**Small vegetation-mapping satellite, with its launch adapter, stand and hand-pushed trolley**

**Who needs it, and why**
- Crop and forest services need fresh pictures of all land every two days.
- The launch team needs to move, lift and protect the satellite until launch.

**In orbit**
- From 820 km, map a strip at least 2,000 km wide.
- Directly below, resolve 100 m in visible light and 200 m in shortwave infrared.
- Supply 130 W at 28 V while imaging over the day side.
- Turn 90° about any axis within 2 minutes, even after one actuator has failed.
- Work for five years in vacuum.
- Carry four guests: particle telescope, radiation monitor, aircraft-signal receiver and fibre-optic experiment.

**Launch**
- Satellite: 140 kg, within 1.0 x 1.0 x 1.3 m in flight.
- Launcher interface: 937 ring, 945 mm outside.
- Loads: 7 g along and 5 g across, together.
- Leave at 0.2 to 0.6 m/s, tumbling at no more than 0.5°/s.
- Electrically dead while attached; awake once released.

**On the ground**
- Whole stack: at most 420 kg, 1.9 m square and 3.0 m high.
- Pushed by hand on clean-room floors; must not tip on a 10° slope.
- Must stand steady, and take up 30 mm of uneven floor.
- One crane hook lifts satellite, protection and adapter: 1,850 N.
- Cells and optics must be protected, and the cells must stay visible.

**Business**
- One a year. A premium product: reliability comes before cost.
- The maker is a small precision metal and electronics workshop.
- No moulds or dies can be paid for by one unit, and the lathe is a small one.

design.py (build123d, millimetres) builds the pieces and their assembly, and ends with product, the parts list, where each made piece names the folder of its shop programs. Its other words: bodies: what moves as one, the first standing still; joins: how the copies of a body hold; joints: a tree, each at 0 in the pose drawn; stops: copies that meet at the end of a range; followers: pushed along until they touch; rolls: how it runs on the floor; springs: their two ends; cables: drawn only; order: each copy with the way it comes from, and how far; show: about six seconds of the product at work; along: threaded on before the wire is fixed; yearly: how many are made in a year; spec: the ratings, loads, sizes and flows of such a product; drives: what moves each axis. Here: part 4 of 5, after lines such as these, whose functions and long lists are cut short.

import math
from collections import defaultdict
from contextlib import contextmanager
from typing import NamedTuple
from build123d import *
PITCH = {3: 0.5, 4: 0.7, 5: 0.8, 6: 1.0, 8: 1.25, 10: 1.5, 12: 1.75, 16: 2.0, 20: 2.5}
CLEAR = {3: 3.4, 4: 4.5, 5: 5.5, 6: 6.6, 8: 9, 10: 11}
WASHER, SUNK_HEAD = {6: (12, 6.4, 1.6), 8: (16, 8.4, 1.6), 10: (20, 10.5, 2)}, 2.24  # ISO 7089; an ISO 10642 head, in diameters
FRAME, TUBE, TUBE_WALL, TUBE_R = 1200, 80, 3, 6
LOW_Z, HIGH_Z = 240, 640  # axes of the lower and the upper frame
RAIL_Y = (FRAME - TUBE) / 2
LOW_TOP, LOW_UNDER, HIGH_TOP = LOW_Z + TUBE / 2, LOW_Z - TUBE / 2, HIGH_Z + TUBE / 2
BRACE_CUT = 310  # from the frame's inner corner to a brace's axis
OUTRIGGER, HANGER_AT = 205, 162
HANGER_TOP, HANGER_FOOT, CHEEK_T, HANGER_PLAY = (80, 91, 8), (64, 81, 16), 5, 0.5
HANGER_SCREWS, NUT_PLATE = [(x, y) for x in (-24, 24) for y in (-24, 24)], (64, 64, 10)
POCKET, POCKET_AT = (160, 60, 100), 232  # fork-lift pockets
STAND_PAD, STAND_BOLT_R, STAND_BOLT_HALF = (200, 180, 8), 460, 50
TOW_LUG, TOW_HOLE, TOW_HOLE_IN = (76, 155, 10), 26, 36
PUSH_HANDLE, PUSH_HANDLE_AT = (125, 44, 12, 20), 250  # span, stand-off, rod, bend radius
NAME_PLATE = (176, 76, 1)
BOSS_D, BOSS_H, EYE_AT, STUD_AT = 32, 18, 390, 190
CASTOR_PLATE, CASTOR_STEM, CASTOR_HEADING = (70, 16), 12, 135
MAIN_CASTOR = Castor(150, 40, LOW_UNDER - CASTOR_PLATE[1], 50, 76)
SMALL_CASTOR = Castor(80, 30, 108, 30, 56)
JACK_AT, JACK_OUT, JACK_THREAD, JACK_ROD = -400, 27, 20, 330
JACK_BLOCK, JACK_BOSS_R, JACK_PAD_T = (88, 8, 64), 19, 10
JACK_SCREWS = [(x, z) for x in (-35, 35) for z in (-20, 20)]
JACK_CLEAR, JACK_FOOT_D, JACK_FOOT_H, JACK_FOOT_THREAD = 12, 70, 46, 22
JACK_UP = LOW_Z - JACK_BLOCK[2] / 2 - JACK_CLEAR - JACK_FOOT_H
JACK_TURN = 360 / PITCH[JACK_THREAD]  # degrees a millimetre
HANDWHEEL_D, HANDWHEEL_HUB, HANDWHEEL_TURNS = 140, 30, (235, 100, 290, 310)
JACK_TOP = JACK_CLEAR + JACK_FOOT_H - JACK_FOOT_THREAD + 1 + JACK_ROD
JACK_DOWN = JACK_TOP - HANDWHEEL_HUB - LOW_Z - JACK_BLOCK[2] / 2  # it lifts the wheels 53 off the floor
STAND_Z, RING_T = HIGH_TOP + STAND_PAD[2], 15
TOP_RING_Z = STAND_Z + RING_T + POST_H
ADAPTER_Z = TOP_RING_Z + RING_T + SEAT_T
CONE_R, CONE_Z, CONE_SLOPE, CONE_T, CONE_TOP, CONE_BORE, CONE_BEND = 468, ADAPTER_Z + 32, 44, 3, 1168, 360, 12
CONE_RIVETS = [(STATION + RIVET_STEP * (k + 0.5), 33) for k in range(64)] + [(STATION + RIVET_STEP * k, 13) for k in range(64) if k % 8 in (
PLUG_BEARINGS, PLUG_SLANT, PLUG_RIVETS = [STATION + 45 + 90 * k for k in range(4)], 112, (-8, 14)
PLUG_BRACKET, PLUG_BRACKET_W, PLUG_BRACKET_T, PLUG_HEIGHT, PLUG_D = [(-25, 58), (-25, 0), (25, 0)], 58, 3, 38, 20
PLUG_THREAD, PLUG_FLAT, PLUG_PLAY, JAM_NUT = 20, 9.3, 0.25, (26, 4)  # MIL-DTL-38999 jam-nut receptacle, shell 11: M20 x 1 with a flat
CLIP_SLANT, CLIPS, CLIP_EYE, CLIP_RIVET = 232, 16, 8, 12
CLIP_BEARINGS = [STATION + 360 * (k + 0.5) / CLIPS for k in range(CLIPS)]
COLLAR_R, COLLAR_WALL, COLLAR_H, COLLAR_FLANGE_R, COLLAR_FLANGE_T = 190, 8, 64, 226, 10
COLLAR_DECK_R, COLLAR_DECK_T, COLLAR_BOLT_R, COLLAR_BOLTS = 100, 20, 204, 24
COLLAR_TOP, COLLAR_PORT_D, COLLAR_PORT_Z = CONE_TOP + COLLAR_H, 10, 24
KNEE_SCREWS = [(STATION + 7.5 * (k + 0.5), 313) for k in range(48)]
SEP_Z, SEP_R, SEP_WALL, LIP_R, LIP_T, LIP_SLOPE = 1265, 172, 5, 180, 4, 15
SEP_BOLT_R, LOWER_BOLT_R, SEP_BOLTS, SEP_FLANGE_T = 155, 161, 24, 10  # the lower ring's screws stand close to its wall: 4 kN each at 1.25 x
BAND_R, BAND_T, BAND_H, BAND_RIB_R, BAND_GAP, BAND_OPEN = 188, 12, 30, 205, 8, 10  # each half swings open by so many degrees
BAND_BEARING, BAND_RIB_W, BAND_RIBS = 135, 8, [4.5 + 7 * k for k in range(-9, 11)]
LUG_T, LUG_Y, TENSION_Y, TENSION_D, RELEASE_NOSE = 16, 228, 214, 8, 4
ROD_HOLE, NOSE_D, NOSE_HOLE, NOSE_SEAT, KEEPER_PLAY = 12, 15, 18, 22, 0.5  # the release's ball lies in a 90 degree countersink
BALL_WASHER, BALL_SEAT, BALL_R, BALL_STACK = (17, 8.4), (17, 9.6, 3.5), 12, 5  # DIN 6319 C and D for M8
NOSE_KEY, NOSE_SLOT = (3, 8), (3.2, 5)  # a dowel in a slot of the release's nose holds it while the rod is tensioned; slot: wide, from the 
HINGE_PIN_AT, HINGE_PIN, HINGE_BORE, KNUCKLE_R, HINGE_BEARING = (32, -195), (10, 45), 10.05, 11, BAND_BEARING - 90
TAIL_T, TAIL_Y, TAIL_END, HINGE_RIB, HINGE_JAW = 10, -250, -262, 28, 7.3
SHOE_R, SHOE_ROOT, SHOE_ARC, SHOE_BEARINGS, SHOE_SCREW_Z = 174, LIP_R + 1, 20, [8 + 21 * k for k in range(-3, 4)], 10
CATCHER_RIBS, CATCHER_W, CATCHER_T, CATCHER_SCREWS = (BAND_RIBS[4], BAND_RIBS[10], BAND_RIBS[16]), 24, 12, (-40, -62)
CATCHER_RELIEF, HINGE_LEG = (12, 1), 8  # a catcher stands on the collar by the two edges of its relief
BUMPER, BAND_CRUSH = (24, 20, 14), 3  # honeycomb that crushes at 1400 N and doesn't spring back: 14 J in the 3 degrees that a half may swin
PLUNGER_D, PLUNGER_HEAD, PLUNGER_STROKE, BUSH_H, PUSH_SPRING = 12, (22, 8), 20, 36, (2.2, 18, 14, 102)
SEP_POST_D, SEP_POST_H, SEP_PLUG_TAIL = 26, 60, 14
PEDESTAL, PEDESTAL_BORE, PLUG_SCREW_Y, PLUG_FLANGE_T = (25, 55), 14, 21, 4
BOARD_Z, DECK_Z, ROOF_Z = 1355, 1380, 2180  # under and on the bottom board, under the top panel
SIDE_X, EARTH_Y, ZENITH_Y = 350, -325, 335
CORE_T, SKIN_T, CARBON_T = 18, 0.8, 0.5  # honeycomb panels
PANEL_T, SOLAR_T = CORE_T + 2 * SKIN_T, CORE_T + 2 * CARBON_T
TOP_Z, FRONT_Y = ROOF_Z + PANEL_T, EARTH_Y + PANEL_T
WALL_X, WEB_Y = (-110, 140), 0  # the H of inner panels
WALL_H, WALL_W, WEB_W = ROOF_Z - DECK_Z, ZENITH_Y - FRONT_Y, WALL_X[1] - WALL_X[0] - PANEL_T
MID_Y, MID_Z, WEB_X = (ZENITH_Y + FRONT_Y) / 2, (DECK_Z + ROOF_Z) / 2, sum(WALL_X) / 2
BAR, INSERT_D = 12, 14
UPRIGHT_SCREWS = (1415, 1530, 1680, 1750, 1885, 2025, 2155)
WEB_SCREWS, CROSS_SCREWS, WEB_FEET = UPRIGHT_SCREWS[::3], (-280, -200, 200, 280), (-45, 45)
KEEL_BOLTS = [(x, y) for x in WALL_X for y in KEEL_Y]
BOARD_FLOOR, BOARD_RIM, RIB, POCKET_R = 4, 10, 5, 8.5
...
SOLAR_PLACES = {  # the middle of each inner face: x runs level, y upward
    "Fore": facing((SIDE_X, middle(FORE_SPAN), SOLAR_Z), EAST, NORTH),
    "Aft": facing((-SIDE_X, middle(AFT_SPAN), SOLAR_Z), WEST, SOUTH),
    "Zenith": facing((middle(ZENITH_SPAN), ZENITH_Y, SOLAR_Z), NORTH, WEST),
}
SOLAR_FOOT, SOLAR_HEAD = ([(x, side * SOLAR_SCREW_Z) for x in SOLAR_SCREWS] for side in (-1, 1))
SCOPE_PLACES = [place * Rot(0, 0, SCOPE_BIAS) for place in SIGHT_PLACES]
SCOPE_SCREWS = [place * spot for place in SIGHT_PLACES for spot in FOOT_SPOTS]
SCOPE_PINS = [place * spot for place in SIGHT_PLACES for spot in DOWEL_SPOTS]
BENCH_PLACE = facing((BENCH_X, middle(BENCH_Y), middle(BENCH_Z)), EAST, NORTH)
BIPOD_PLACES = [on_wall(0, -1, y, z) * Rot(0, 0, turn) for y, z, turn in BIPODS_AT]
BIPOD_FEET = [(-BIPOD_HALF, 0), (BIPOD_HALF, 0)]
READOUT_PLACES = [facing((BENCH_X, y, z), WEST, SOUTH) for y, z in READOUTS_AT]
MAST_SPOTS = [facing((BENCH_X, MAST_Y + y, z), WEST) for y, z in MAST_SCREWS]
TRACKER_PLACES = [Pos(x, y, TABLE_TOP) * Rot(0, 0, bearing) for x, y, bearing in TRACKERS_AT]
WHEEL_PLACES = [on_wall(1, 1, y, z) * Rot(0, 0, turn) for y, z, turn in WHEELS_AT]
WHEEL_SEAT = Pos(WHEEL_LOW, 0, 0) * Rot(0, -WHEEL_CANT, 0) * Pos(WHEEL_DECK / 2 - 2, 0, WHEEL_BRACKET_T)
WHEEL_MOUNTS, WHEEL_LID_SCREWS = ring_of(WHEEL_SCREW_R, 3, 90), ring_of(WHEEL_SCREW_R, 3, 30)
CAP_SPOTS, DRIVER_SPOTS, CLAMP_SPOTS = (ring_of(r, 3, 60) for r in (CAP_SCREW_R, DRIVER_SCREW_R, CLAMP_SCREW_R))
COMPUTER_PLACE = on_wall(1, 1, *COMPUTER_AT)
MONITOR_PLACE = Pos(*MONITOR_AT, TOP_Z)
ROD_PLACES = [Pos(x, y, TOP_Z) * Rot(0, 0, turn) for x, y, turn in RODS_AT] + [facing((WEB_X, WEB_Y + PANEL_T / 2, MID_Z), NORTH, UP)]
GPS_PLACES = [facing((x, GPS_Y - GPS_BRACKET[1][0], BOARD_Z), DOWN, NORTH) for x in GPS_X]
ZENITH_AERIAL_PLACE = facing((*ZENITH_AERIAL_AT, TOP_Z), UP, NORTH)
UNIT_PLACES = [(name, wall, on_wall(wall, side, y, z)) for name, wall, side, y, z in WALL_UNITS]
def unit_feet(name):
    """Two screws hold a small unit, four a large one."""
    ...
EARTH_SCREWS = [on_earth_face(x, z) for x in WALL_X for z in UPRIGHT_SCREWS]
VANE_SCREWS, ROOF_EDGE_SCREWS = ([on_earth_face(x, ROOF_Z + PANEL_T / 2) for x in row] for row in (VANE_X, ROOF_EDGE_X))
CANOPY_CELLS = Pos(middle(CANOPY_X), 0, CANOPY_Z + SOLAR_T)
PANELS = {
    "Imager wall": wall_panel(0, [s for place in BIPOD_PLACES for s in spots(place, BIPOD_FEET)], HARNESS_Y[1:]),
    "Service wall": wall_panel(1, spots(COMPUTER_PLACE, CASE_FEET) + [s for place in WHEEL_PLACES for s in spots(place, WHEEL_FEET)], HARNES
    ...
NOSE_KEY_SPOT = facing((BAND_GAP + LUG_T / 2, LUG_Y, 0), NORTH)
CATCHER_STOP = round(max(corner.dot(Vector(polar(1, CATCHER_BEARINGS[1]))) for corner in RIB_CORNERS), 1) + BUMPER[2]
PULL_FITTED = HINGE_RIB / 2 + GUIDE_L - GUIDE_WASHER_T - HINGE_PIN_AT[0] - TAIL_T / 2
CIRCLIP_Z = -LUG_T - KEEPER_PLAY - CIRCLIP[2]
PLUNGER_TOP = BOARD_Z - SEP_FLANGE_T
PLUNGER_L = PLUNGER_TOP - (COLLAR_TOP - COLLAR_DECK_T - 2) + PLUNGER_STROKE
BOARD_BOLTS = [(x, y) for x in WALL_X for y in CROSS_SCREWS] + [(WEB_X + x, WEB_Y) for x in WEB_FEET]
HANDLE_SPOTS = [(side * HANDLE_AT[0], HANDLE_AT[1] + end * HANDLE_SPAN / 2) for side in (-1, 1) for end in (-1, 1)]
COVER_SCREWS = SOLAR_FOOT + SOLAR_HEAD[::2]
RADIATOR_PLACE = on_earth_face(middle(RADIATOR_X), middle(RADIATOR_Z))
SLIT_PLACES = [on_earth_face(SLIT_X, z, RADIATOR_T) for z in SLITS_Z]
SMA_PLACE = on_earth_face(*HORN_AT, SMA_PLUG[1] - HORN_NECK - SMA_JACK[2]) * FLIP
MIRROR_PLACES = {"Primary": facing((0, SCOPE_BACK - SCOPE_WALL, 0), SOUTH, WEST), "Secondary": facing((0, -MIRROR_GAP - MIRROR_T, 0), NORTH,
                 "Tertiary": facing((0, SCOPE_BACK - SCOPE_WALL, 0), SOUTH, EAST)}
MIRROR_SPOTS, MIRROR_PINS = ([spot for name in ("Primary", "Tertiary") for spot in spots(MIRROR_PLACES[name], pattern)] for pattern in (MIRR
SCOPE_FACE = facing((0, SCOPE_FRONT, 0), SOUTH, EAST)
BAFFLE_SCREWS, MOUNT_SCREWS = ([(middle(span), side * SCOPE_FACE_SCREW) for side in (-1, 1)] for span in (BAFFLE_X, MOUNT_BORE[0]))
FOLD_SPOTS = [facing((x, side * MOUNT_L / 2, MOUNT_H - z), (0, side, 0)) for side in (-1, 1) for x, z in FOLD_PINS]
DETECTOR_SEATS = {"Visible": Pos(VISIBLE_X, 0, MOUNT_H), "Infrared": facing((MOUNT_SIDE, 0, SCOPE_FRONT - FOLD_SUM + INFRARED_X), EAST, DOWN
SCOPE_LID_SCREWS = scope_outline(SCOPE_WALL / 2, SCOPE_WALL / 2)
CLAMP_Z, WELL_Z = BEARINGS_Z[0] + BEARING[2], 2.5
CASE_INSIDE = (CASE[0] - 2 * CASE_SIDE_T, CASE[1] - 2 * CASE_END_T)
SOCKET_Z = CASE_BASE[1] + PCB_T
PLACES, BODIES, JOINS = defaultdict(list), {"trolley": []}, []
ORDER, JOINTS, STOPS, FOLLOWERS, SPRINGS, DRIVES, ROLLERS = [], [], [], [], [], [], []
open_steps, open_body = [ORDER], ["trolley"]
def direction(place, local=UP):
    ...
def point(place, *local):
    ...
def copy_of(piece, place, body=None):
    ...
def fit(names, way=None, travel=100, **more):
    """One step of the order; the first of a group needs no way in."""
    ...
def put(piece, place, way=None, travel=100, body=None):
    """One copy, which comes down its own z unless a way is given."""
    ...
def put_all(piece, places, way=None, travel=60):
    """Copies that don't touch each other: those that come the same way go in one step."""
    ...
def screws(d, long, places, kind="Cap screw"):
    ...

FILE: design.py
def dowels(size, places, holder):
    """Each is pressed down the z of its place, until its end lies flush there."""
    d, long = size
    join("press", holder, *put_all(f"Dowel {d}x{long}", [place * Pos(0, 0, -long) for place in places], travel=long + 2))


def join(how, name, *others):
    JOINS.extend([name, other, how] for other in others)


def lock(name, *others):
    join("glue", name, *others)  # thread-locking compound, which the screws that fly get too


@contextmanager
def group(name, way=None, travel=100):
    """What is built aside, and then comes that way."""
    open_steps.append([])
    yield
    steps = open_steps.pop()
    open_steps[-1].append({"group": name, "steps": steps})
    first = all("group" in step for step in open_steps[-1])
    fit([f"@{name}"], None if first else way, travel)


@contextmanager
def body(name):
    open_body.append(name)
    yield
    open_body.pop()


def joint(name, kind, on, place, axis=UP, **more):
    JOINTS.append({"name": name, "type": kind, "on": on, "moves": name, "at": point(place, 0, 0, 0), "axis": direction(place, axis), **more})


def weld_frame():
    """TIG fillets all round."""
    def rails(z):
        names = [put("Frame rail", q * Pos(0, -RAIL_Y, z), UP) for q in QUARTERS]
        for k in range(4):
            join("weld", names[k], names[k - 1])
        return names

    low = rails(LOW_Z)
    for k, q in enumerate(QUARTERS):
        inner = FRAME / 2 - TUBE - BRACE_CUT / 2
        join("weld", put("Brace", q * Pos(inner, -inner, LOW_Z) * Rot(0, 0, 225), UP), low[k], low[(k + 1) % 4])
        arm = q * Pos(-RAIL_Y, -FRAME / 2 - OUTRIGGER / 2, LOW_Z) * Rot(0, 0, -90)
        outrigger = put("Outrigger", arm, UP)
        join("weld", outrigger, low[k], put("Nut plate", arm * Pos(HANGER_AT - OUTRIGGER / 2, 0, TUBE / 2 - TUBE_WALL - NUT_PLATE[2]), direction(arm, EAST)))
        join("weld", put("Jack pad", q * facing((JACK_AT, -FRAME / 2, LOW_Z), SOUTH, EAST)), low[k])
        join("weld", put("Outrigger cap", arm * facing((OUTRIGGER / 2, 0, 0), EAST, UP)), outrigger)
        join("weld", put("Castor plate", q * Pos(RAIL_Y, -RAIL_Y, MAIN_CASTOR.height), DOWN), low[k], low[(k + 1) % 4])
        for boss in put_all("Frame boss", spots(q, [(x, -RAIL_Y) for x in (-STUD_AT, STUD_AT, EYE_AT)], LOW_TOP)):
            join("weld", boss, low[k])
    for k in (1, 3):
        for x in (-POCKET_AT, POCKET_AT):
            join("weld", put("Fork pocket", QUARTERS[k] * Pos(x, (POCKET[2] - FRAME) / 2, LOW_UNDER - POCKET[1] / 2) * Rot(0, 0, 90), DOWN), low[k])
    for z, way in ((LOW_TOP, UP), (LOW_UNDER - TOW_LUG[2], DOWN)):
        join("weld", put("Tow lug", Pos(0, TUBE - FRAME / 2 - TOW_LUG[1] / 2, z), way), low[0])
    stations = [(k, RAIL_Y) for k in range(4)] + [(1, 0), (3, 0)]
    legs = put_all("Leg", [QUARTERS[k] * Pos(x, -RAIL_Y, (LOW_Z + HIGH_Z) / 2) * Rot(0, 90, 0) for k, x in stations], UP)
    high = rails(HIGH_Z)
    for leg, (k, _) in zip(legs, stations):
        join("weld", leg, low[k], high[k])
    for k, q in enumerate(QUARTERS):
        join("weld", put("Stand pad", q * Pos(0, (STAND_PAD[1] - FRAME) / 2, HIGH_TOP)), high[k])
    for handle in put_all("Push handle", [Pos(x, -FRAME / 2, HIGH_Z - 5) for x in (-PUSH_HANDLE_AT, PUSH_HANDLE_AT)], SOUTH):
        join("weld", handle, high[0])
    return high


def fit_castor(size, castor, k, place, seat):
    place = Pos(place.position) * Rot(0, 0, CASTOR_HEADING)
    swivel, wheel, axle = f"{size.lower()} swivel {k}", f"{size.lower()} wheel {k}", place * Pos(castor.trail, 0, castor.wheel / 2) * Rot(90, 0, 0)
    parts = [copy_of(f"{size} castor stem", place), copy_of(f"{size} castor fork", place, swivel), copy_of(f"{size} castor wheel", axle, wheel)]
    fit(parts, DOWN, 40)
    lock(parts[0], seat)
    joint(swivel, "hinge", "trolley", place * Pos(0, 0, castor.height - 11))
    joint(wheel, "hinge", swivel, axle)
    ROLLERS.append([wheel, parts[2]])


def fit_jack(k, place):
    name, pad = f"jack {k}", f"jack pad {k}"
    block = put("Jack block", place * Pos(0, 0, LOW_Z), direction(place, SOUTH))
    screws(6, 16, [place * facing((x, JACK_OUT - JACK_BLOCK[1], LOW_Z + z), SOUTH) for x, z in JACK_SCREWS], "Hex bolt")
    with body(name):
        rod = put("Jack spindle", place * Pos(0, 0, JACK_TOP), DOWN, 220)
        foot = [copy_of("Foot swivel", place * Pos(0, 0, JACK_CLEAR)), copy_of("Foot pad", place * Pos(0, 0, JACK_CLEAR), pad)]
        fit(foot, DOWN, 40)
        hub = Pos(place.position) * Pos(0, 0, JACK_TOP - HANDWHEEL_HUB) * Rot(0, 0, HANDWHEEL_TURNS[k - 1])
        wheel = put("Handwheel", hub, travel=45)
        lock(rod, foot[0], wheel)
        put("Set screw M6x6", hub * radial(JACK_THREAD / 2 + 6, 180, 10), travel=14)
    ends = [-JACK_DOWN * JACK_TURN, JACK_UP * JACK_TURN]
    joint(name, "screw", "trolley", place * Pos(0, 0, LOW_Z), pitch=PITCH[JACK_THREAD], range=ends)  # once the foot stands, it is the trolley that moves
    joint(pad, "hinge", name, place * Pos(0, 0, JACK_CLEAR + 15))
    STOPS.extend({"joint": name, "at": end, "between": [stop, block]} for end, stop in zip(ends, (wheel, foot[0])))


def fit_trolley():
    high = weld_frame()
    for k in (0, 1, 3):
        join("glue", put("Name plate", QUARTERS[k] * facing((0, -FRAME / 2, HIGH_TOP - NAME_PLATE[1] / 2 - 6), SOUTH, EAST)), high[k])
    for k, q in enumerate(QUARTERS, 1):
        end = q * Pos(-RAIL_Y, -FRAME / 2 - HANGER_AT) * Rot(0, 0, -90)
        with group(f"hanger {k}", direction(end, EAST), 120):
            top = put("Hanger top", end * Pos(0, 0, LOW_TOP))
            cheeks = put_all("Hanger cheek", [end * Rot(0, 0, a) * facing((0, -TUBE / 2 - HANGER_PLAY, SMALL_CASTOR.height), SOUTH, EAST) for a in (0, 180)], DOWN)
            join("weld", top, *cheeks)
            foot = put("Hanger foot", end * Pos(0, 0, SMALL_CASTOR.height), DOWN)
            join("weld", foot, *cheeks)
        screws(6, 20, spots(end, HANGER_SCREWS, LOW_TOP + HANGER_TOP[2]), "Hex bolt")
        fit_castor("Small", SMALL_CASTOR, k, end, foot)
        fit_castor("Main", MAIN_CASTOR, k, q * Pos(RAIL_Y, -RAIL_Y), f"Castor plate-{k}")
        screws(10, 12, spots(q, [(-STUD_AT, -RAIL_Y), (STUD_AT, -RAIL_Y)], LOW_TOP + BOSS_H), "Hex bolt")
        put("Eye bolt", q * Pos(EYE_AT, -RAIL_Y, LOW_TOP + BOSS_H) * Rot(0, 0, 45), travel=30)
        fit_jack(k, q * Pos(JACK_AT, -FRAME / 2 - JACK_PAD_T - JACK_OUT))


def build_adapter():
    put("Adapter foot", Pos(0, 0, ADAPTER_Z))
    put("Adapter cone", Pos(0, 0, ADAPTER_Z))
    put_all("Rivet 4x7", [on_cone(*spot) for spot in CONE_RIVETS], travel=15)
    put("Nut ring", Pos(0, 0, ADAPTER_Z), DOWN, 280)
    screws(5, 12, [on_cone(*spot) for spot in KNEE_SCREWS])
    for bearing in PLUG_BEARINGS:
        seat = on_cone(bearing, PLUG_SLANT)
        put("Plug bracket", seat)
        put_all("Rivet 4x6", [seat * Pos(x, 0, PLUG_BRACKET_T) for x in PLUG_RIVETS], travel=12)
        wall = seat * facing((PLUG_BRACKET[0][0], 0, PLUG_HEIGHT), EAST, UP)
        put("Umbilical socket", wall, direction(wall, DOWN), 25)
        put("Jam nut", wall * Pos(0, 0, PLUG_BRACKET_T), travel=25)
        put("Red dust cap" if bearing == PLUG_BEARINGS[2] else "Yellow dust cap", wall * Pos(0, 0, PLUG_BRACKET_T + JAM_NUT[1]), travel=25)
    put_all("Cable clip", [on_cone(bearing, CLIP_SLANT) for bearing in CLIP_BEARINGS], travel=20)
    put_all("Rivet 4x5", [on_cone(bearing, CLIP_SLANT - CLIP_RIVET, 2) for bearing in CLIP_BEARINGS], travel=12)
    with group("neck", UP):
        put("Adapter collar", Pos(0, 0, CONE_TOP))
        put_all("Collar grommet", [radial(COLLAR_R, a, CONE_TOP + COLLAR_PORT_Z) for a in PLUG_BEARINGS[1::2]], travel=20)
        put("Lower ring", Pos(0, 0, SEP_Z))
        screws(6, 20, level(LOWER_SPOTS, COLLAR_TOP + SEP_FLANGE_T))
        put_all("Connector post", level(SWITCH_SPOTS, COLLAR_TOP))
        put_all("Plug pedestal", [Pos(0, 0, COLLAR_TOP) * place for place in UMBILICAL_PLACES])
        screws(4, 30, [spot * FLIP for spot in level(UMBILICAL_SCREWS, COLLAR_TOP - COLLAR_DECK_T)])
        put_all("Separation plug", [Pos(0, 0, COLLAR_TOP + SEP_POST_H) * place for place in UMBILICAL_PLACES])
        screws(4, 12, level(UMBILICAL_SCREWS, COLLAR_TOP + SEP_POST_H + PLUG_FLANGE_T))
        put_all("Guide pin", level(GUIDE_PIN_SPOTS, COLLAR_TOP))
        put_all("Stop washer", [spot * FLIP for spot in level(GUIDE_PIN_SPOTS, COLLAR_TOP - COLLAR_DECK_T)])
        screws(6, 16, [spot * FLIP for spot in level(GUIDE_PIN_SPOTS, COLLAR_TOP - COLLAR_DECK_T - 2)])
        for k, seat in enumerate(level(PLUNGER_SPOTS, COLLAR_TOP), 1):
            name, head = f"plunger {k}", seat * Pos(0, 0, PLUNGER_TOP - COLLAR_TOP)
            bush = put("Plunger bush", seat)
            spring = put("Push spring", seat * Pos(0, 0, BUSH_H))
            with body(name):
                plunger = put("Plunger", head, travel=PLUNGER_L + 10)
                washer = put("Stop washer", head * Pos(0, 0, -PLUNGER_L) * FLIP)
                screws(6, 12, [head * Pos(0, 0, -PLUNGER_L - 2) * FLIP])
            joint(name, "slide", "trolley", seat, range=[0, PLUNGER_STROKE])
            STOPS.append({"joint": name, "at": PLUNGER_STROKE, "between": [washer, bush]})
            FOLLOWERS.append({"joint": name, "between": [plunger, "Satellite ring-1"], "toward": 1})
            SPRINGS.append({"copy": spring, "from": ["trolley", point(seat, 0, 0, BUSH_H)], "to": [name, point(head, 0, 0, -PLUNGER_HEAD[1])]})
    screws(6, 25, level(COLLAR_SPOTS, CONE_TOP + COLLAR_FLANGE_T))


def fit_stand():
    with group("stand", UP):
        put("Stand top ring", Pos(0, 0, TOP_RING_Z))
        put_all("Stand post", level(POST_SPOTS, STAND_Z + RING_T), DOWN)
        screws(10, 30, level(POST_SPOTS, TOP_RING_Z + RING_T))
        put("Seat ring", Pos(0, 0, TOP_RING_Z + RING_T))
        with group("adapter", UP):
            build_adapter()
        screws(6, 45, [spot * FLIP for spot in level(ADAPTER_SPOTS, TOP_RING_Z)])
        put("Stand base ring", Pos(0, 0, STAND_Z), DOWN)
        screws(10, 30, [spot * FLIP for spot in level(POST_SPOTS, STAND_Z)])
    screws(10, 55, [spot * FLIP for spot in level(STAND_BOLTS, HIGH_TOP)], "Hex bolt")  # they come up from below, once the stand is down
    put_all("Nut M10", level(STAND_BOLTS, STAND_Z + RING_T), travel=45)


def bond_panel(name, bars=()):
    """Film adhesive between skins and core; bars and inserts are potted. bars: (piece, x, y, turn)."""
    panel = PANELS[name]
    inside, out = panel.place * Pos(0, 0, panel.skin), direction(panel.place)
    first = put(f"{name} skin", panel.place)
    potted = [put(f"{name} core", inside)]
    potted += [put(piece, inside * Pos(x, y, CORE_T / 2) * Rot(0, 0, turn), out) for piece, x, y, turn in bars]
    inserts = put_all("Threaded insert", spots(inside, panel.flat(panel.threaded)))
    inserts += put_all("Plain insert" if panel.bore == CLEAR[6] else "Post insert", spots(inside, panel.flat(panel.plain)))
    inserts += put_all("Post insert", spots(inside, panel.flat(panel.necks)))
    second = put(f"{name} skin", inside * Pos(0, 0, CORE_T))
    if panel.feeds:
        inserts += put_all("Feed sleeve", spots(panel.place, panel.flat(panel.feeds)), travel=25)
    join("glue", potted[0], *inserts)
    for face in (first, second):
        join("glue", face, *potted)
    return first, second


def frame_bars(width, cross):
    return [("Upright bar", side * (width - BAR) / 2, 0, 90) for side in (-1, 1)] + [(cross, 0, side * (WALL_H - BAR) / 2, 0) for side in (-1, 1)]


def fit_unit(name, place):
    put(name, place)
    screws(4, 12, spots(place, unit_feet(name), UNIT_FLANGE[1]))


def fit_rod(place):
    up, ends = direction(place), [side * (ROD_L + ROD_END[1]) / 2 for side in (-1, 1)]
    saddles = [place * facing((x, 0, 0), EAST, NORTH) for x in ends]
    blocks = put_all("Rod block", saddles, up)
    screws(4, 16, spots(place, ROD_SCREWS, ROD_BLOCK[1]))
    rod = put("Magnetic rod", place * facing((0, 0, ROD_AXIS), EAST), up)
    join("clamp", rod, *blocks, *put_all("Rod cap", saddles, up))
    screws(4, 20, spots(place, [(x, y) for x in ends for y in ROD_CAP_SCREWS], ROD_CAP_TOP))


def fit_wheel(k, place):
    seat, rotor = place * WHEEL_SEAT, f"reaction wheel {k}"
    up, at = direction(seat), lambda z: seat * Pos(0, 0, z)
    put("Wheel bracket", place)
    screws(4, 12, spots(place, WHEEL_FEET, WHEEL_BRACKET_T))
    with group(f"wheel unit {k}", up, 60):
        base = put("Wheel base", seat)
        put("Feedthrough", seat * Pos(FEED_R, 0), direction(seat, DOWN), 30)
        fit([copy_of("Wheel seal", at(SEAL_Z))], up, 60)
        with body(rotor), group(f"rotor {k}", up, 60):
            shaft = put("Wheel shaft", seat)
            rings = [copy_of("Bearing outer ring", at(BEARINGS_Z[0]), "satellite"), copy_of("Bearing inner ring", at(BEARINGS_Z[0]))]
            fit(rings, direction(seat, DOWN), 20)  # pressed on by its inner ring
            join("press", rings[1], shaft)
            put("Large washer", at(BEARINGS_Z[0]) * FLIP)
            lock(shaft, *screws(4, 8, [at(BEARINGS_Z[0] - FOOT_WASHER[2]) * FLIP]))
            magnets = put("Wheel rotor", at(STATOR_Z))
            join("glue", magnets, shaft)
        put("Bearing clamp", at(CLAMP_Z))
        screws(3, 8, spots(seat, CLAMP_SPOTS, CLAMP_Z + BEARING_CLAMP[2]))
        stator = put("Wheel stator", at(STATOR_Z), travel=60)
        join("glue", stator, base)
        fit([copy_of("Bearing outer ring", at(BEARINGS_Z[1])), copy_of("Bearing inner ring", at(BEARINGS_Z[1]), rotor)], up, 60)
        put("Wave spring", at(BEARINGS_Z[1] + BEARING[2]))
        cap = put("Bearing cap", seat)
        join("glue", put("Lead sleeve", seat * Pos(LEAD_R, 0, BEARINGS_Z[1]), travel=20), cap)
        screws(3, 8, spots(seat, CAP_SPOTS, COLUMN_TOP + 3))
        put("Wheel driver", at(SHELF_Z))
        screws(3, 8, spots(seat, DRIVER_SPOTS, SHELF_Z + PCB_T))
        with body(rotor):
            put("Shaft spacer", at(BEARINGS_Z[1] + BEARING[2]))
            put("Flywheel", at(FLYWHEEL_TOP))
            lock(put("Thin nut M6", at(FLYWHEEL_TOP + FLYWHEEL_HUB[1])), shaft)  # it turns both ways; the set screw takes the torque
            put("Set screw M3x5", at(FLYWHEEL_TOP) * radial(FLYWHEEL_HUB[0] / 2, 0, FLYWHEEL_HUB[1] / 2), travel=60)
        put("Wheel cover", seat)
        screws(4, 10, spots(seat, WHEEL_LID_SCREWS, WHEEL_BASE_T + WHEEL_FLANGE_T))
        put("Sealing ring", at(COVER_PEAK + 2))
        screws(4, 5, [at(COVER_PEAK + 2 + PURGE_RING[2])])  # purge screw
    screws(4, 16, spots(seat, WHEEL_MOUNTS, WHEEL_BASE_T + WHEEL_FLANGE_T))
    joint(rotor, "hinge", "satellite", at(BEARINGS_Z[0]))
    DRIVES.append({"joint": rotor, "by": [stator, magnets], "rated": WHEEL_TORQUE, "peak": 1.5 * WHEEL_TORQUE, "speed": 6 * WHEEL_RPM, "brake": False})


CASE_FLOOR = COMPUTER_PLACE * Pos(0, 0, CASE_BASE[1])
CASE_FRONT = CASE_FLOOR * facing((0, (CASE[1] - CASE_END_T) / 2, 0), NORTH, WEST)

def fit_computer():
    up = direction(COMPUTER_PLACE)
    with group("computer", up, 200):
        put("Computer base", COMPUTER_PLACE)
        with group("backplane", up):
            backplane = put("Backplane", CASE_FLOOR)
            for socket in put_all("Card socket", [COMPUTER_PLACE * Pos(0, y, SOCKET_Z) for y in CARDS_Y]):
                join("solder", socket, backplane)
        screws(3, 8, spots(CASE_FLOOR, BACKPLANE_SCREWS, PCB_T))
        put_all("Computer side", [CASE_FLOOR * Rot(0, 0, a) * facing((-CASE_INSIDE[0] / 2, 0, 0), EAST, NORTH) for a in (0, 180)], up)
        screws(4, 12, [spot * FLIP for spot in spots(COMPUTER_PLACE, CASE_POSTS, 4.5)])
        put("Computer end", CASE_FLOOR * facing((0, (CASE_END_T - CASE[1]) / 2, 0), SOUTH, EAST))
        put("Computer front", CASE_FRONT)
        screws(4, 20, [CASE_FLOOR * facing((side * CASE[0] / 2, end * (CASE[1] - CASE_END_T) / 2, z), (side, 0, 0)) for side in (-1, 1) for end in (-1, 1) for z in CASE_END_SCREWS])
        put_all("Harness socket", spots(CASE_FRONT, OUTLETS_AT, CASE_END_T / 2))
        for k, y in enumerate(CARDS_Y):
            slot = COMPUTER_PLACE * facing((0, y + PCB_T / 2, SOCKET_Z + SOCKET_FLOOR), SOUTH, EAST)
            with group(f"card {k + 1}", up, 190):
                board = put("Processor card" if k < 4 else "Power card", slot)
                put("Card stiffener", slot * Pos(0, STIFFENER_SCREWS[0][1], PCB_T + STIFFENER[2] / 2))
                screws(3, 8, [spot * FLIP for spot in spots(slot, STIFFENER_SCREWS)])
                edges = [(side * (CARD[0] - WEDGE_LOCK[0]) / 2, CARD_TOP - 5 - WEDGE_LOCK[1] / 2) for side in (-1, 1)]
                join("glue", board, *put_all("Wedge lock", spots(slot, edges, PCB_T)))  # by their middle wedge; they are drawn up once the card is home
        put("Computer lid", CASE_FLOOR * Pos(0, 0, CASE[2]))
        screws(4, 12, spots(CASE_FLOOR, CASE_POSTS, CASE[2] + CASE_LID_T))
    screws(4, 16, spots(CASE_FLOOR, CASE_FEET))


def build_telescope(place):
    housing, up, face = put("Telescope housing", place), direction(place), place * SCOPE_FACE
    stop = place * MIRROR_PLACES["Secondary"]
    join("glue", put("Stop vane", stop, up, SCOPE_H), housing)
    fit([copy_of("Secondary mirror", stop)], path=[direction(stop, (0, 0, STOP_STUD + 2)), direction(place, (0, 0, SCOPE_H))])
    put("Thin nut M6", stop * Pos(0, 0, -SCOPE_WALL) * FLIP * Rot(0, 0, 30), travel=20)
    for name in ("Primary", "Tertiary"):
        put(f"{name} mirror", place * MIRROR_PLACES[name], up, 110)
    dowels(MIRROR_DOWEL, [place * spot * Pos(0, 0, -SCOPE_WALL) * FLIP for spot in MIRROR_PINS], housing)
    screws(4, 16, [place * spot * Pos(0, 0, -SCOPE_WALL) * FLIP for spot in MIRROR_SPOTS])
    put("Telescope baffle", face)
    mount = put("Focal mount", face)
    screws(3, 8, spots(face, BAFFLE_SCREWS + MOUNT_SCREWS, FLANGE_T))
    dowels(FOLD_PIN, [face * spot for spot in FOLD_SPOTS], mount)
    join("glue", put("Fold mirror", place * Pos(*FOLD_AT, -MOUNT_BORE[1] / 2), direction(face), 30), mount)
    for name, seat in DETECTOR_SEATS.items():
        put("Wide focus shim" if name == "Visible" else "Focus shim", face * seat)
        put(f"{name} detector", face * seat * Pos(0, 0, SHIM_T))
        screws(3, 8, spots(face * seat, DETECTOR_SCREWS, SHIM_T + FLANGE_T))
    put("Telescope lid", place * Pos(0, 0, SCOPE_H / 2))
    put("Telescope lid", place * Pos(0, 0, -SCOPE_H / 2 - SCOPE_LID), direction(place, DOWN))
    screws(3, 8, spots(place, SCOPE_LID_SCREWS, SCOPE_H / 2 + SCOPE_LID) + [spot * FLIP for spot in spots(place, SCOPE_LID_SCREWS, -SCOPE_H / 2 - SCOPE_LID)])
    return housing


def fit_imager():
    for place in BIPOD_PLACES:
        put("Bench bipod", place * Rot(90, 0, 0), WEST)
        screws(4, 12, spots(place, BIPOD_FEET, 4))
    housings = []
    with group("imager", WEST, 220):
        bench = put("Optical bench", BENCH_PLACE)
        dowels(SCOPE_DOWEL, [spot * Pos(0, 0, BENCH_T) for spot in SCOPE_PINS], bench)
        for k, place in enumerate(SCOPE_PLACES, 1):
            with group(f"telescope {k}", WEST):
                housings.append(build_telescope(place))
        screws(6, 30, [spot * Pos(0, 0, BENCH_T) for spot in SCOPE_SCREWS])
        for place in READOUT_PLACES:
            fit_unit("Readout unit", place)
    screws(6, 30, [place * Pos(0, 0, BIPOD_H + BENCH_T) for place in BIPOD_PLACES])
    return housings


def fit_disc_aerial(piece, place):
    put("Navigation bracket", place)
    screws(4, 12, spots(place, GPS_FEET, GPS_BRACKET_T))
    face = place * facing((GPS_BRACKET[1][0], 0, BOARD_Z - AERIAL_Z), EAST, NORTH)
    put(piece, face)
    screws(4, 20, spots(face, GPS_SCREWS, 15))


def fit_roof():
    edge_x, edge_y = SIDE_X - BAR / 2, (WALL_W - BAR) / 2
    with group("roof", UP):
        under, _ = bond_panel("Roof", [("Roof fore bar", edge_x, 0, 90), ("Roof aft bar", -edge_x, 0, 90), ("Roof zenith bar", 0, edge_y, 0), ("Roof earth bar", 0, -edge_y, 0)])
        join("glue", under, put("Hood port liner", Pos(*HOOD_PORT, ROOF_Z) * FLIP), put("Roof port liner", Pos(*ROOF_PORT, ROOF_Z) * FLIP))
    screws(6, 30, [Pos(x, y, TOP_Z) for x in WALL_X for y in CROSS_SCREWS[::3]])
    put("Tracker mast", facing((BENCH_X, MAST_Y, MAST_Z[0]), NORTH, WEST), UP, 140)
    screws(6, 20, [spot * Pos(0, 0, MAST_T) for spot in MAST_SPOTS])
    fit([copy_of("Tracker hood", Pos(0, 0, TOP_Z))], path=[[0, 0, 8], [0, -240, 0]])
    put_all("Cap screw M4x12", level(HOOD_SCREWS, TOP_Z + HOOD_TAB[2]), travel=HOOD_H + 20)
    for place in ROD_PLACES[:2]:
        fit_rod(place)
    put("Tracker table", Pos(0, 0, MAST_Z[1]))
    screws(5, 20, level(TABLE_SCREWS, TABLE_TOP))
    for k, place in enumerate(TRACKER_PLACES, 1):
        with group(f"tracker {k}", UP):
            put("Tracker head", place)
            sight = place * facing((TRACKER[0] / 2, 0, TRACKER_AXIS), EAST)
            join("press", put("Tracker baffle", sight), put("Tracker cap", sight, travel=30))
        screws(4, 12, spots(place, TRACKER_SCREWS, 4))
    fit_unit("Radiation monitor", MONITOR_PLACE)
    fit_disc_aerial("Zenith aerial", ZENITH_AERIAL_PLACE)


def fit_earth_face():
    with group("earth panel", SOUTH):
        _, face = bond_panel("Earth panel")
        horn, behind = put("Horn antenna", on_earth_face(*HORN_AT)), on_earth_face(*HORN_AT, -PANEL_T) * FLIP
        put("Washer M8", behind, travel=25)
        lock(horn, put("Nut M8", behind * Pos(0, 0, WASHER[8][2]), travel=25))
    put("SMA plug", SMA_PLACE, travel=12)
    put("Radiator frame", on_earth_face(0, 0, -PANEL_T))
    screws(6, 40, [spot * FLIP for spot in level(SILL_SCREWS, BOARD_Z)])
    put("Radiator", RADIATOR_PLACE)
    screws(6, 35, [spot * Pos(0, 0, RADIATOR_T) for spot in EARTH_SCREWS[:len(UPRIGHT_SCREWS)] + [on_earth_face(*at) for at in RADIATOR_TOP_SCREWS]])
    screws(4, 12, [on_earth_face(*at, RADIATOR_T) for at in RADIATOR_SILL_SCREWS + RADIATOR_EDGE_SCREWS])
    in_view = EARTH_SCREWS[len(UPRIGHT_SCREWS):] + ROOF_EDGE_SCREWS
    put_all("Washer M6", in_view)
    screws(6, 30, [spot * Pos(0, 0, WASHER[6][2]) for spot in in_view])
    put_all("Outer slit cover", SLIT_PLACES[::2])
    join("glue", put("Middle slit cover", SLIT_PLACES[1]), put("Slit patch", SLIT_PLACES[1] * Pos(0, 0, SLIT_COVER[2])))
    screws(4, 6, [spot for place in SLIT_PLACES for spot in spots(place, SLIT_SCREWS, SLIT_COVER[2])])
    put("Retroreflector", on_earth_face(*REFLECTOR_AT))
    screws(4, 35, spots(on_earth_face(*REFLECTOR_AT), REFLECTOR_SCREWS, REFLECTOR_H))
    put("Reflector lid", on_earth_face(*REFLECTOR_AT, REFLECTOR_H))
    screws(4, 10, spots(on_earth_face(*REFLECTOR_AT), REFLECTOR_LID_SCREWS, REFLECTOR_H + REFLECTOR_LID))
    put_all("Patch antenna", [on_earth_face(*at) for at in PATCHES_AT])
    screws(4, 16, [spot for at in PATCHES_AT for spot in spots(on_earth_face(*at), PATCH_SCREWS, PATCH[2])])
    join("glue", face, *put_all("Thermal pad", [on_earth_face(*at) for at in PADS_AT]))
    well = on_earth_face(*WELL_AT)
    put("Connector well", well)
    screws(4, 12, spots(well, WELL_SCREWS, WELL_FLANGE[2]))
    put_all("Arming plug", [well * Pos(0, y, WELL_FLOOR - WELL_BOX[2]) for y in WELL_PLUGS])
    put_all("Vane bracket", [facing(spot.position, WEST, SOUTH) for spot in VANE_SCREWS], SOUTH)
    screws(6, 40, [spot * Pos(0, 0, 10) for spot in VANE_SCREWS])
    put("Vane antenna", Pos(0, 0, VANE_Z))
    screws(4, 12, [Pos(x, VANE_Y, VANE_Z + VANE_T) for x in VANE_X])


def fit_underside():
    put("Aerial boom", facing((BOOM_X, BOOM_Y[0], BOARD_Z), EAST, NORTH), DOWN)
    screws(4, 16, [Pos(BOOM_X + x, y, BOARD_Z - 8) * FLIP for x, y in BOOM_SCREWS])
    nose = facing((BOOM_X, BOOM_Y[0], AERIAL_Z), SOUTH, EAST)
    put("Helix aerial", nose)
    screws(4, 12, spots(nose, AERIAL_SCREWS, 5))
    for place in GPS_PLACES:
        fit_disc_aerial("Navigation aerial", place)


def lay_cells(face, sheet, place, string, turns):
    """turns: 0 for each string whose plus end lies at +y, 180 for the others."""
    strings = [place * Pos((k - (len(turns) - 1) / 2) * CELL_PITCH[0], 0, FILM_T) * Rot(0, 0, turn) for k, turn in enumerate(turns)]
    join("glue", sheet, face, *put_all(string, strings))  # silicone


def fit_solar_panel(name):
    place = SOLAR_PLACES[name]
    out, outer = direction(place), place * Pos(0, 0, SOLAR_T)
    with group(f"{name.lower()} panel", out):
        back, face = bond_panel(f"{name} panel")
        field, on_film = outer * Pos(0, FILM_RISE), outer * Pos(0, FILM_RISE, FILM_T)
        sheet, lead = put("Insulating film", field), put("Return lead", field * Pos(RETURN_X, middle(RETURN_SPAN)))
        join("glue", lead, face)
        lay_cells(face, sheet, field, "Cell string", [0] * COLUMNS)
        join("glue", put("Folded cell string", on_film * Pos(0, FOLDED_Y)), sheet, lead)  # silicone; silver-filled between its minus tab and the lead's bared end
        join("glue", sheet, *put_all("Bus bar", [on_film * Pos(0, -STRING_END, BUS_BAR[1]) * FLIP, on_film * Pos(0, STRING_END)], out))
        join("glue", put("Panel connector", place * Pos(BUS_LUG_X + PANEL_PLUG_STEP, PANEL_PLUG_Y) * FLIP), back)
        if name == "Fore":
            join("glue", back, put("Diode board", facing((SIDE_X, *DIODE_AT), WEST, SOUTH)), put("Terminal strip", facing((SIDE_X, DIODE_AT[0], TERMINAL_Z), WEST, SOUTH)))
    put_all("Panel stud", spots(outer, SOLAR_FOOT + SOLAR_HEAD))


def fit_cover(name):
    pane_place = SOLAR_PLACES[name] * Pos(0, 0, SOLAR_T + STAND_OFF)
    out, face = direction(pane_place), pane_place * Pos(0, 0, COVER[2])
    with group(f"{name.lower()} cover", out):
        pane = put("Cover pane", pane_place)
        ribs = put_all("Level rib", [face * Pos(0, z, COVER_RIB / 2) * Rot(90, 0, 0) for z in COVER_RIBS_Z], out)
        ribs += put_all("Upright rib", [face * Pos(x, 0, COVER_RIB / 2) * Rot(0, 0, 90) * Rot(90, 0, 0) for x in COVER_RIBS_X], out)
        join("glue", pane, *ribs)
        put_all("Handle pad", spots(face, HANDLE_SPOTS))
        put_all("Cover handle", [face * Pos(side * HANDLE_AT[0], HANDLE_AT[1], HANDLE_PAD[1]) for side in (-1, 1)])
        screws(6, 20, [spot * FLIP for spot in spots(pane_place, HANDLE_SPOTS)], "Sunk screw")
    put_all("Thumb screw", spots(face, COVER_SCREWS))


def fit_canopy():
    put_all("Canopy post", level(CANOPY_POSTS, TOP_Z))
    with group("canopy", UP):
        _, face = bond_panel("Canopy")
        sheet = put("Canopy film", CANOPY_CELLS)
        lay_cells(face, sheet, CANOPY_CELLS, "Short cell string", [180 * (k < TOP_STRINGS / 2) for k in range(TOP_STRINGS)])
        join("glue", sheet, *put_all("Canopy bus bar", spots(CANOPY_CELLS, [(x, TOP_STRING_END) for x in CANOPY_BARS_X], FILM_T)))
        join("glue", sheet, put("Canopy link bar", CANOPY_CELLS * Pos(0, -TOP_STRING_END, FILM_T) * Rot(0, 0, 180)))
    put_all("Canopy bolt", level(CANOPY_POSTS, CANOPY_Z + SOLAR_T))
    with group("guard", UP, 400):
        lid = put("Guard lid", Pos(middle(GUARD_X), middle(GUARD_Y), LID_Z))
        centre = Pos(middle(GUARD_X), middle(GUARD_Y), GUARD_Z[0])
        above = centre * Pos(0, 0, length(GUARD_Z) + GUARD_RIM / 2)
        ribs = put_all("Guard cross rib", [above * Pos(0, y) * Rot(90, 0, 0) for y in GUARD_RIBS_Y], UP)
        ribs += put_all("Guard long rib", [above * Pos(x, 0) * Rot(0, 0, 90) * Rot(90, 0, 0) for x in GUARD_RIBS_X], UP)
        sides = put_all("Guard side", [centre * Rot(0, 0, a) * facing((length(GUARD_X) / 2 - GUARD_T, 0, 0), EAST, NORTH) for a in (0, 180)])
        ends = put_all("Guard end", [centre * Rot(0, 0, a) * facing((0, GUARD_T - length(GUARD_Y) / 2, 0), SOUTH, EAST) for a in (0, 180)])
        join("glue", lid, *ribs, *sides, *ends)
        for end in ends:
            join("glue", end, *sides)
    seat = LID_Z + CANOPY_SPIGOT[1]  # the spacers bear on steel, and leave the lid 0.5 of play
    put_all("Lifting rod", level(CANOPY_POSTS, seat - 14 + LIFT_ROD))
    put_all("Lifting spacer", level(CANOPY_POSTS, seat), travel=LIFT_ROD)
    top = seat + LIFT_SPACER + LIFT_T
    put("Lifting plate", Pos(*LIFT_AT, top - LIFT_T), travel=LIFT_ROD)
    put_all("Washer M8", level(CANOPY_POSTS, top), travel=LIFT_ROD)
    put_all("Lock nut M8", level(CANOPY_POSTS, top + WASHER[8][2]), travel=LIFT_ROD)
    put("Lifting eye", Pos(*LIFT_AT, top) * Rot(0, 0, -35))
    put("Thin nut M16", Pos(*LIFT_AT, top - LIFT_T) * FLIP, travel=20)


def build_satellite():
    put("Bottom board", Pos(0, 0, BOARD_Z))
    put_all("Board grommet", level(AERIAL_PORTS, BOARD_Z + BOARD_FLOOR), travel=40)
    with group("satellite ring", DOWN):
        put("Satellite ring", Pos(0, 0, SEP_Z))
        put_all("Separation socket", [Pos(0, 0, PLUNGER_TOP) * place for place in UMBILICAL_PLACES], DOWN)
        screws(4, 12, [spot * FLIP for spot in level(UMBILICAL_SCREWS, PLUNGER_TOP - PLUG_FLANGE_T)])
        put_all("Separation switch", level(SWITCH_SPOTS, PLUNGER_TOP), DOWN)
    screws(6, 20, [spot * FLIP for spot in level(UPPER_SPOTS, PLUNGER_TOP)])
    with group("web", UP):
        bond_panel("Web", frame_bars(WEB_W, "Web bar"))
        fit_rod(ROD_PLACES[2])
    for wall, (name, way) in enumerate((("Imager wall", WEST), ("Service wall", EAST))):
        with group(name.lower(), way, 350):
            _, face = bond_panel(name, frame_bars(WALL_W, "Cross bar"))
            join("glue", face, *put_all("Slot liner", [window for window, *_ in PANELS[name].windows]))
            for piece, on, place in UNIT_PLACES:
                if on == wall:
                    fit_unit(piece, place)
        screws(6, 30, [on_wall(wall, way[0], WEB_Y, z) for z in WEB_SCREWS])
    screws(6, 35, [spot * FLIP for spot in level(BOARD_BOLTS, BOARD_Z)])
    screws(6, 45, [spot * FLIP for spot in level(KEEL_BOLTS, PLUNGER_TOP)])
    for k, place in enumerate(WHEEL_PLACES, 1):
        fit_wheel(k, place)
    fit_computer()
    housings = fit_imager()
    fit_roof()
    join("glue", put("Imager blanket", facing((SCOPE_X + SCOPE_SIDES[0], *BLANKET_AT), WEST, SOUTH)), *housings)  # it is taped on
    fit_earth_face()
    for name in SOLAR_PLACES:
        fit_solar_panel(name)
    for name in SOLAR_PLACES:
        fit_cover(name)
    fit_canopy()


BAND_PLACE = Pos(0, 0, SEP_Z) * Rot(0, 0, BAND_BEARING)


def fit_band():
    names, sides = ["band half 1", "band half 2"], (1, -1)
    bearing_of = lambda side, bearing: bearing if side > 0 else 180 - bearing
    seat = Pos(0, 0, SEP_Z) * Rot(0, 0, HINGE_BEARING)
    hinge = put("Band hinge", seat * Rot(90, 0, 0), direction(seat, EAST), 60)
    screws(5, 16, [seat * radial(COLLAR_R + HINGE_LEG, 0, z) for z in CATCHER_SCREWS])
    halves = []
    for name, side, piece in zip(names, sides, ("Band half", "Left band half")):
        with body(name), group(name, direction(BAND_PLACE, (side, 0, 0)), 250):
            halves.append(put(piece, BAND_PLACE))
            if side > 0:
                dowels(NOSE_KEY, [BAND_PLACE * NOSE_KEY_SPOT], halves[0])
            for bearing in (bearing_of(side, a) for a in SHOE_BEARINGS):
                shoe = BAND_PLACE * Rot(0, 0, bearing)
                put("Wedge shoe", shoe, direction(shoe, WEST), 20)
                screws(4, 20, [BAND_PLACE * radial(BAND_R + BAND_T, bearing, SHOE_SCREW_Z)])
    knuckles = [BAND_PLACE * Pos(side * HINGE_PIN_AT[0], HINGE_PIN_AT[1]) for side in sides]
    dowels(HINGE_PIN, [knuckle * Pos(0, 0, HINGE_PIN[1] / 2) for knuckle in knuckles], hinge)
    with body(names[1]):
        lug = BAND_PLACE * facing((-BAND_GAP, TENSION_Y, 0), EAST)
        keeper = put("Nut M8", lug * Pos(0, 0, KEEPER_PLAY), direction(BAND_PLACE, NORTH), 60)  # it stands clear of the lug, and only keeps the freed rod
        rod = put("Tension rod", lug * Pos(0, 0, 2 * BAND_GAP + LUG_T - RELEASE_NOSE), direction(BAND_PLACE, WEST), 70)
        behind = lug * Pos(0, 0, -LUG_T) * FLIP
        put("Conical seat", behind, travel=25)  # both ball seats are dry-lubricated
        put("Spherical washer", behind, travel=25)
        lock(rod, keeper, put("Nut M8", behind * Pos(0, 0, BALL_STACK), travel=25))
    with body(names[0]):
        lug = BAND_PLACE * facing((BAND_GAP + LUG_T, TENSION_Y, 0), EAST, DOWN)
        housing = put("Release housing", lug, travel=25)
        join("snap", put("Circlip", lug * Pos(0, 0, CIRCLIP_Z), UP, 40), housing)
    for name, side, half, knuckle in zip(names, sides, halves, knuckles):
        joint(name, "hinge", "trolley", knuckle, (0, 0, -side), range=[0, BAND_OPEN], holds_by=[housing, rod])
        for k, bearing in enumerate(CATCHER_BEARINGS):
            seat = BAND_PLACE * Rot(0, 0, bearing_of(side, bearing))
            with group(f"catcher {len(PLACES['Band catcher']) + 1}", direction(seat, EAST), 50):
                catcher = put("Band catcher", seat * Rot(90, 0, 0))
                if k == 1:
                    bumper = put("Bumper", seat * facing((CATCHER_STOP - BUMPER[2], 0, 0), EAST, NORTH), direction(seat, WEST), 70)
                    join("glue", bumper, catcher)
                    STOPS.append({"joint": name, "at": BAND_OPEN, "between": [half, bumper]})  # a release in flight crushes it; it is renewed after each test
            screws(5, 20, [seat * radial(COLLAR_R + CATCHER_T, 0, z) for z in CATCHER_SCREWS])
        guide = BAND_PLACE * facing((0, TAIL_Y, 0), (side, 0, 0))
        tail = HINGE_PIN_AT[0] + TAIL_T / 2
        spring = put("Pull spring", guide * Pos(0, 0, tail))
        put("Washer M10", guide * Pos(0, 0, tail + PULL_FITTED))
        put("Guide screw", guide * Pos(0, 0, HINGE_RIB / 2))
        SPRINGS.append({"copy": spring, "from": [name, point(guide, 0, 0, tail)], "to": ["trolley", point(guide, 0, 0, tail + PULL_FITTED)]})


fit_trolley()
fit_stand()
with body("satellite"), group("satellite", UP, 150):
    build_satellite()
fit_band()
with body("satellite"):
    fit_underside()
BAND_RELEASED = {"band half 1": BAND_OPEN, "band half 2": BAND_OPEN}
JOINTS.insert(0, {"name": "separation", "type": "turn-slide", "on": "trolley", "moves": "satellite", "at": [0, 0, SEP_Z], "axis": list(UP),
                  "range": {"slide": [0, 400], "turn": [-180, 180]}, "comes_out": True, "holds_by": "load", "after": {**BAND_RELEASED, "separation.slide": 150}})


# ================================================================ harness
CABLES, WHITE, COAX, POLES = [], "#e4e0d4 plastic", "#3f6fb5 plastic", ("black plastic", "red plastic")
LUG_TOP = SOLAR_T + FILM_T + BUS_BAR[1]

def cable(d, finish, *points, on="satellite", end_on=None, bend=None):
    """It runs straight from point to point, and rounds each corner."""
    points = [Vector(p) for p in points]
    ways = [(b - a).normalized() for a, b in zip(points, points[1:])]
    room = [(b - a).length * (0.9 if k in (0, len(ways) - 1) else 0.48) for k, (a, b) in enumerate(zip(points, points[1:]))]
    through = [(points[0], ways[0])]
    for k, corner in enumerate(points[1:-1]):
        cut = min(bend or 5 * d, room[k], room[k + 1])
        through += [(corner - ways[k] * cut, ways[k]), (corner + ways[k + 1] * cut, ways[k + 1])]
    through.append((points[-1], ways[-1]))
    bodies = [on] * 2 + [end_on or on] * (len(through) - 2)
    CABLES.append({"d": d, "finish": finish, "through": [[name, [round(v, 2) for v in p], [round(v, 4) for v in way]] for name, (p, way) in zip(bodies, through)]})


def plug_of(name, place, out=0):
    return point(place, 0, UNITS[name][0] / 2 - 16, UNITS[name][2] + UNIT_PLUG[2] + out)


OUTLET_TIPS = [point(place, 0, 0, 30) for place in spots(CASE_FRONT, OUTLETS_AT, CASE_END_T / 2)]
LOOMS = {  # the loom of each copy; wheels 1 to 4 and rods 1 to 3 hang on the loom of their number
    "Imager data unit": [0], "Imager supply": [3], "Particle telescope": [2], "Magnetometer": [1, 3], "S band transceiver": [0, 2], "Navigation receiver": [0, 3],
    "Fibre experiment": [1], "X band transmitter": [0, 1, 2], "Aircraft receiver": [2], "Tracker processor": [3], "Radiation monitor": [1],
}
wired = []


def to_computer(socket, d, *points, finish=WHITE):
    """The last point lies at the harness's height; from there it goes to that socket."""
    x, y, z = OUTLET_TIPS[socket]
    shift = 3 * wired.count(socket) - 9
    wired.append(socket)
    _, lane, high = points[-1]
    turn = [(x + shift, lane, high)] if abs(lane - y) > 30 and abs(points[-1][0] - x - shift) > 30 else []
    cable(d, finish, *points, *turn, (x + shift, y, high), (x + shift, y, z))


def wire_units():
    lanes, looms = {slot: iter(range(slot - 48, slot + 66, 8)) for slot in HARNESS_Y}, {name: iter(numbers) for name, numbers in LOOMS.items()}
    arming, charging = (Vector(point(on_earth_face(*WELL_AT), 0, y, WELL_FLOOR - WELL_BOX[2] - 12)) for y in WELL_PLUGS)

    def from_well(back, beside, riser):
        """From a receptacle's back up to the harness's height."""
        return back + (beside, 0, 0), back + (beside, 16, 0), back + (riser, 4, 200), (back.X + riser, back.Y + 4, HARNESS_Z)

    for k, (name, wall, place) in enumerate(entry for entry in UNIT_PLACES if entry[0] != "X band coupler"):
        plug, high = plug_of(name, place), HARNESS_Z + (k % 3 - 1) * 7
        riser = -318 + 3 * k if plug[0] < WALL_X[0] else -8 + 6 * (k % 4)
        lane = next(lanes[HARNESS_Y[plug[1] > WEB_Y]])
        if name == "Battery":  # it reaches the computer only through the arming plug
            cable(4, "red plastic", plug, (riser, *plug[1:]), (riser, lane, HARNESS_Z), (arming.X - 24, lane, HARNESS_Z), *from_well(arming, -3, -24)[::-1])
            to_computer(BATTERY_SOCKET, 4, *from_well(arming, 3, -8), finish="red plastic")
        else:
            to_computer(LOOM_SOCKETS[next(looms[name])], 4, plug, (riser, *plug[1:]), (riser, lane, high))
    to_computer(BATTERY_SOCKET, 3, *from_well(charging, 0, 12))
    for k, place in enumerate(WHEEL_PLACES):
        tip, bend = (point(place * WHEEL_SEAT, FEED_R, 0, z) for z in (-22, -42))
        side = max((Vector(direction(place, way)) for way in (NORTH, SOUTH)), key=lambda way: way.Z - way.Y)
        out = Vector(bend) + side * 100
        corridor = (out.X, 8 + 10 * k, out.Z)
        to_computer(LOOM_SOCKETS[k], 4, tip, bend, *([out] if side.Z > 0.5 else []), corridor, (*corridor[:2], HARNESS_Z - 8))
        seat = place * WHEEL_SEAT
        cable(2.5, "red plastic", *(point(seat, r, 0, z) for r, z in ((LEAD_R, STATOR_Z + STATOR[2]), (LEAD_R, CAP_TOP), (37, CAP_TOP), (37, SHELF_Z + PCB_T))), bend=5.5)  # loose thin wires
        cable(3, WHITE, point(seat, FEED_R, 0, SPIGOT_TOP), point(seat, FEED_R, 0, SHELF_Z))
    for (x, z), pads in zip(OUTLETS_AT, LOOM_PADS):
        cable(4, WHITE, point(CASE_FRONT, x, z, -8), point(CASE_FRONT, x, z, -24), point(CASE_FLOOR, *pads, 30), point(CASE_FLOOR, *pads, PCB_T))
    for (x, y), riser in zip(UMBILICAL_SPOTS + SWITCH_SPOTS, (-22, 22, 22, -16)):
        lane = HARNESS_Y[y > WEB_Y] - 58
        to_computer(BATTERY_SOCKET, 4, (x, y, PLUNGER_TOP + 9), (x, y, DECK_Z + 12), (riser, y, DECK_Z + 45), (riser, lane, HARNESS_Z - 8))


def wire_arrays_and_roof():
    for name, reach in (("Fore", 20), ("Aft", SIDE_X), ("Zenith", 135)):
        feed, back, half = SOLAR_PLACES[name] * Pos(BUS_LUG_X, PANEL_PLUG_Y), -7, PANEL_PLUG[0] / 2 - 3
        for side, (_, y), colour in zip((-1, 1), SOLAR_FEEDS, POLES):  # from each bar's lug through its sleeve, and along the panel's back
            lead = [(0, y - PANEL_PLUG_Y, LUG_TOP), (0, y - PANEL_PLUG_Y, back), (0, 3 * side, back), (PANEL_PLUG_STEP - half, 3 * side, back)]
            cable(LEAD_D, colour, *(point(feed, *p) for p in lead))
        out = PANEL_PLUG_STEP + half + 18
        loop = [(PANEL_PLUG_STEP + half, 0, back), (out, 0, back), (out, -SERVICE_LOOP, back), (12, -SERVICE_LOOP, back), (12, -30, back), (12, 0, -min(reach, 40))]
        to_computer(ARRAY_SOCKET, 4, *(point(feed, *p) for p in loop + [(12, 0, -reach)] * (reach > 40)), finish="red plastic")
    lift = SIDE_X - 2
    cable(2, "red plastic", (lift, DIODE_AT[0], DIODE_AT[1] - DIODE_BOARD[1] / 2), (lift, DIODE_AT[0], TERMINAL_Z + TERMINAL_STRIP[1] / 2))
    for side, (x, y), z in zip((-1, 1), CLAMP_FEEDS, (TERMINAL_Z - TERMINAL_STRIP[1] / 2, DIODE_AT[1] + DIODE_BOARD[1] / 2)):  # the clamp diode lies across the fore panel's bus bars
        bar = FILM_RISE + side * (STRING_END + BUS_PAD[1] / 2)
        cable(2, "red plastic", (lift, DIODE_AT[0], z), *(point(SOLAR_PLACES["Fore"], x, *p) for p in ((y, -3), (y, SOLAR_T + 3), (bar, SOLAR_T + FILM_T + BUS_BAR[1] + 1))))
    x, y = ROOF_PORT

    def down(k, high):
        return (x, y + 7 * k, high), (x, y + 7 * k, HARNESS_Z + 20)

    for k, (feed, colour) in enumerate(zip(CANOPY_FEEDS, POLES)):  # along the raised panel's underside, out of the trackers' sight
        lug, under = point(CANOPY_CELLS, *feed, LUG_TOP - SOLAR_T), CANOPY_Z - 7
        drop = (CANOPY_X[1] - 25, y - 14 + 3 * k)
        to_computer(ARRAY_SOCKET, LEAD_D, lug, (*lug[:2], under), (lug[0] + 18, drop[1], under), (*drop, under), (*drop, TOP_Z + 70), *down(-2 + 0.5 * k, TOP_Z + 70), finish=colour)
    to_computer(LOOM_SOCKETS[LOOMS["Radiation monitor"][0]], 3, plug_of("Radiation monitor", MONITOR_PLACE), plug_of("Radiation monitor", MONITOR_PLACE, 20), *down(0, TOP_Z + 90))
    tips = [[point(place, ROD_L / 2 + ROD_END[1] + out, 0, ROD_AXIS) for out in (2, 22)] for place in ROD_PLACES]
    for k in range(2):
        to_computer(LOOM_SOCKETS[k], 3, *tips[k], (x, 232 + 8 * k, TOP_Z + ROD_AXIS), *down(2 + k, TOP_Z + ROD_AXIS))
    to_computer(LOOM_SOCKETS[2], 3, *tips[2], (WEB_X, HARNESS_Y[1] - 66, HARNESS_Z))
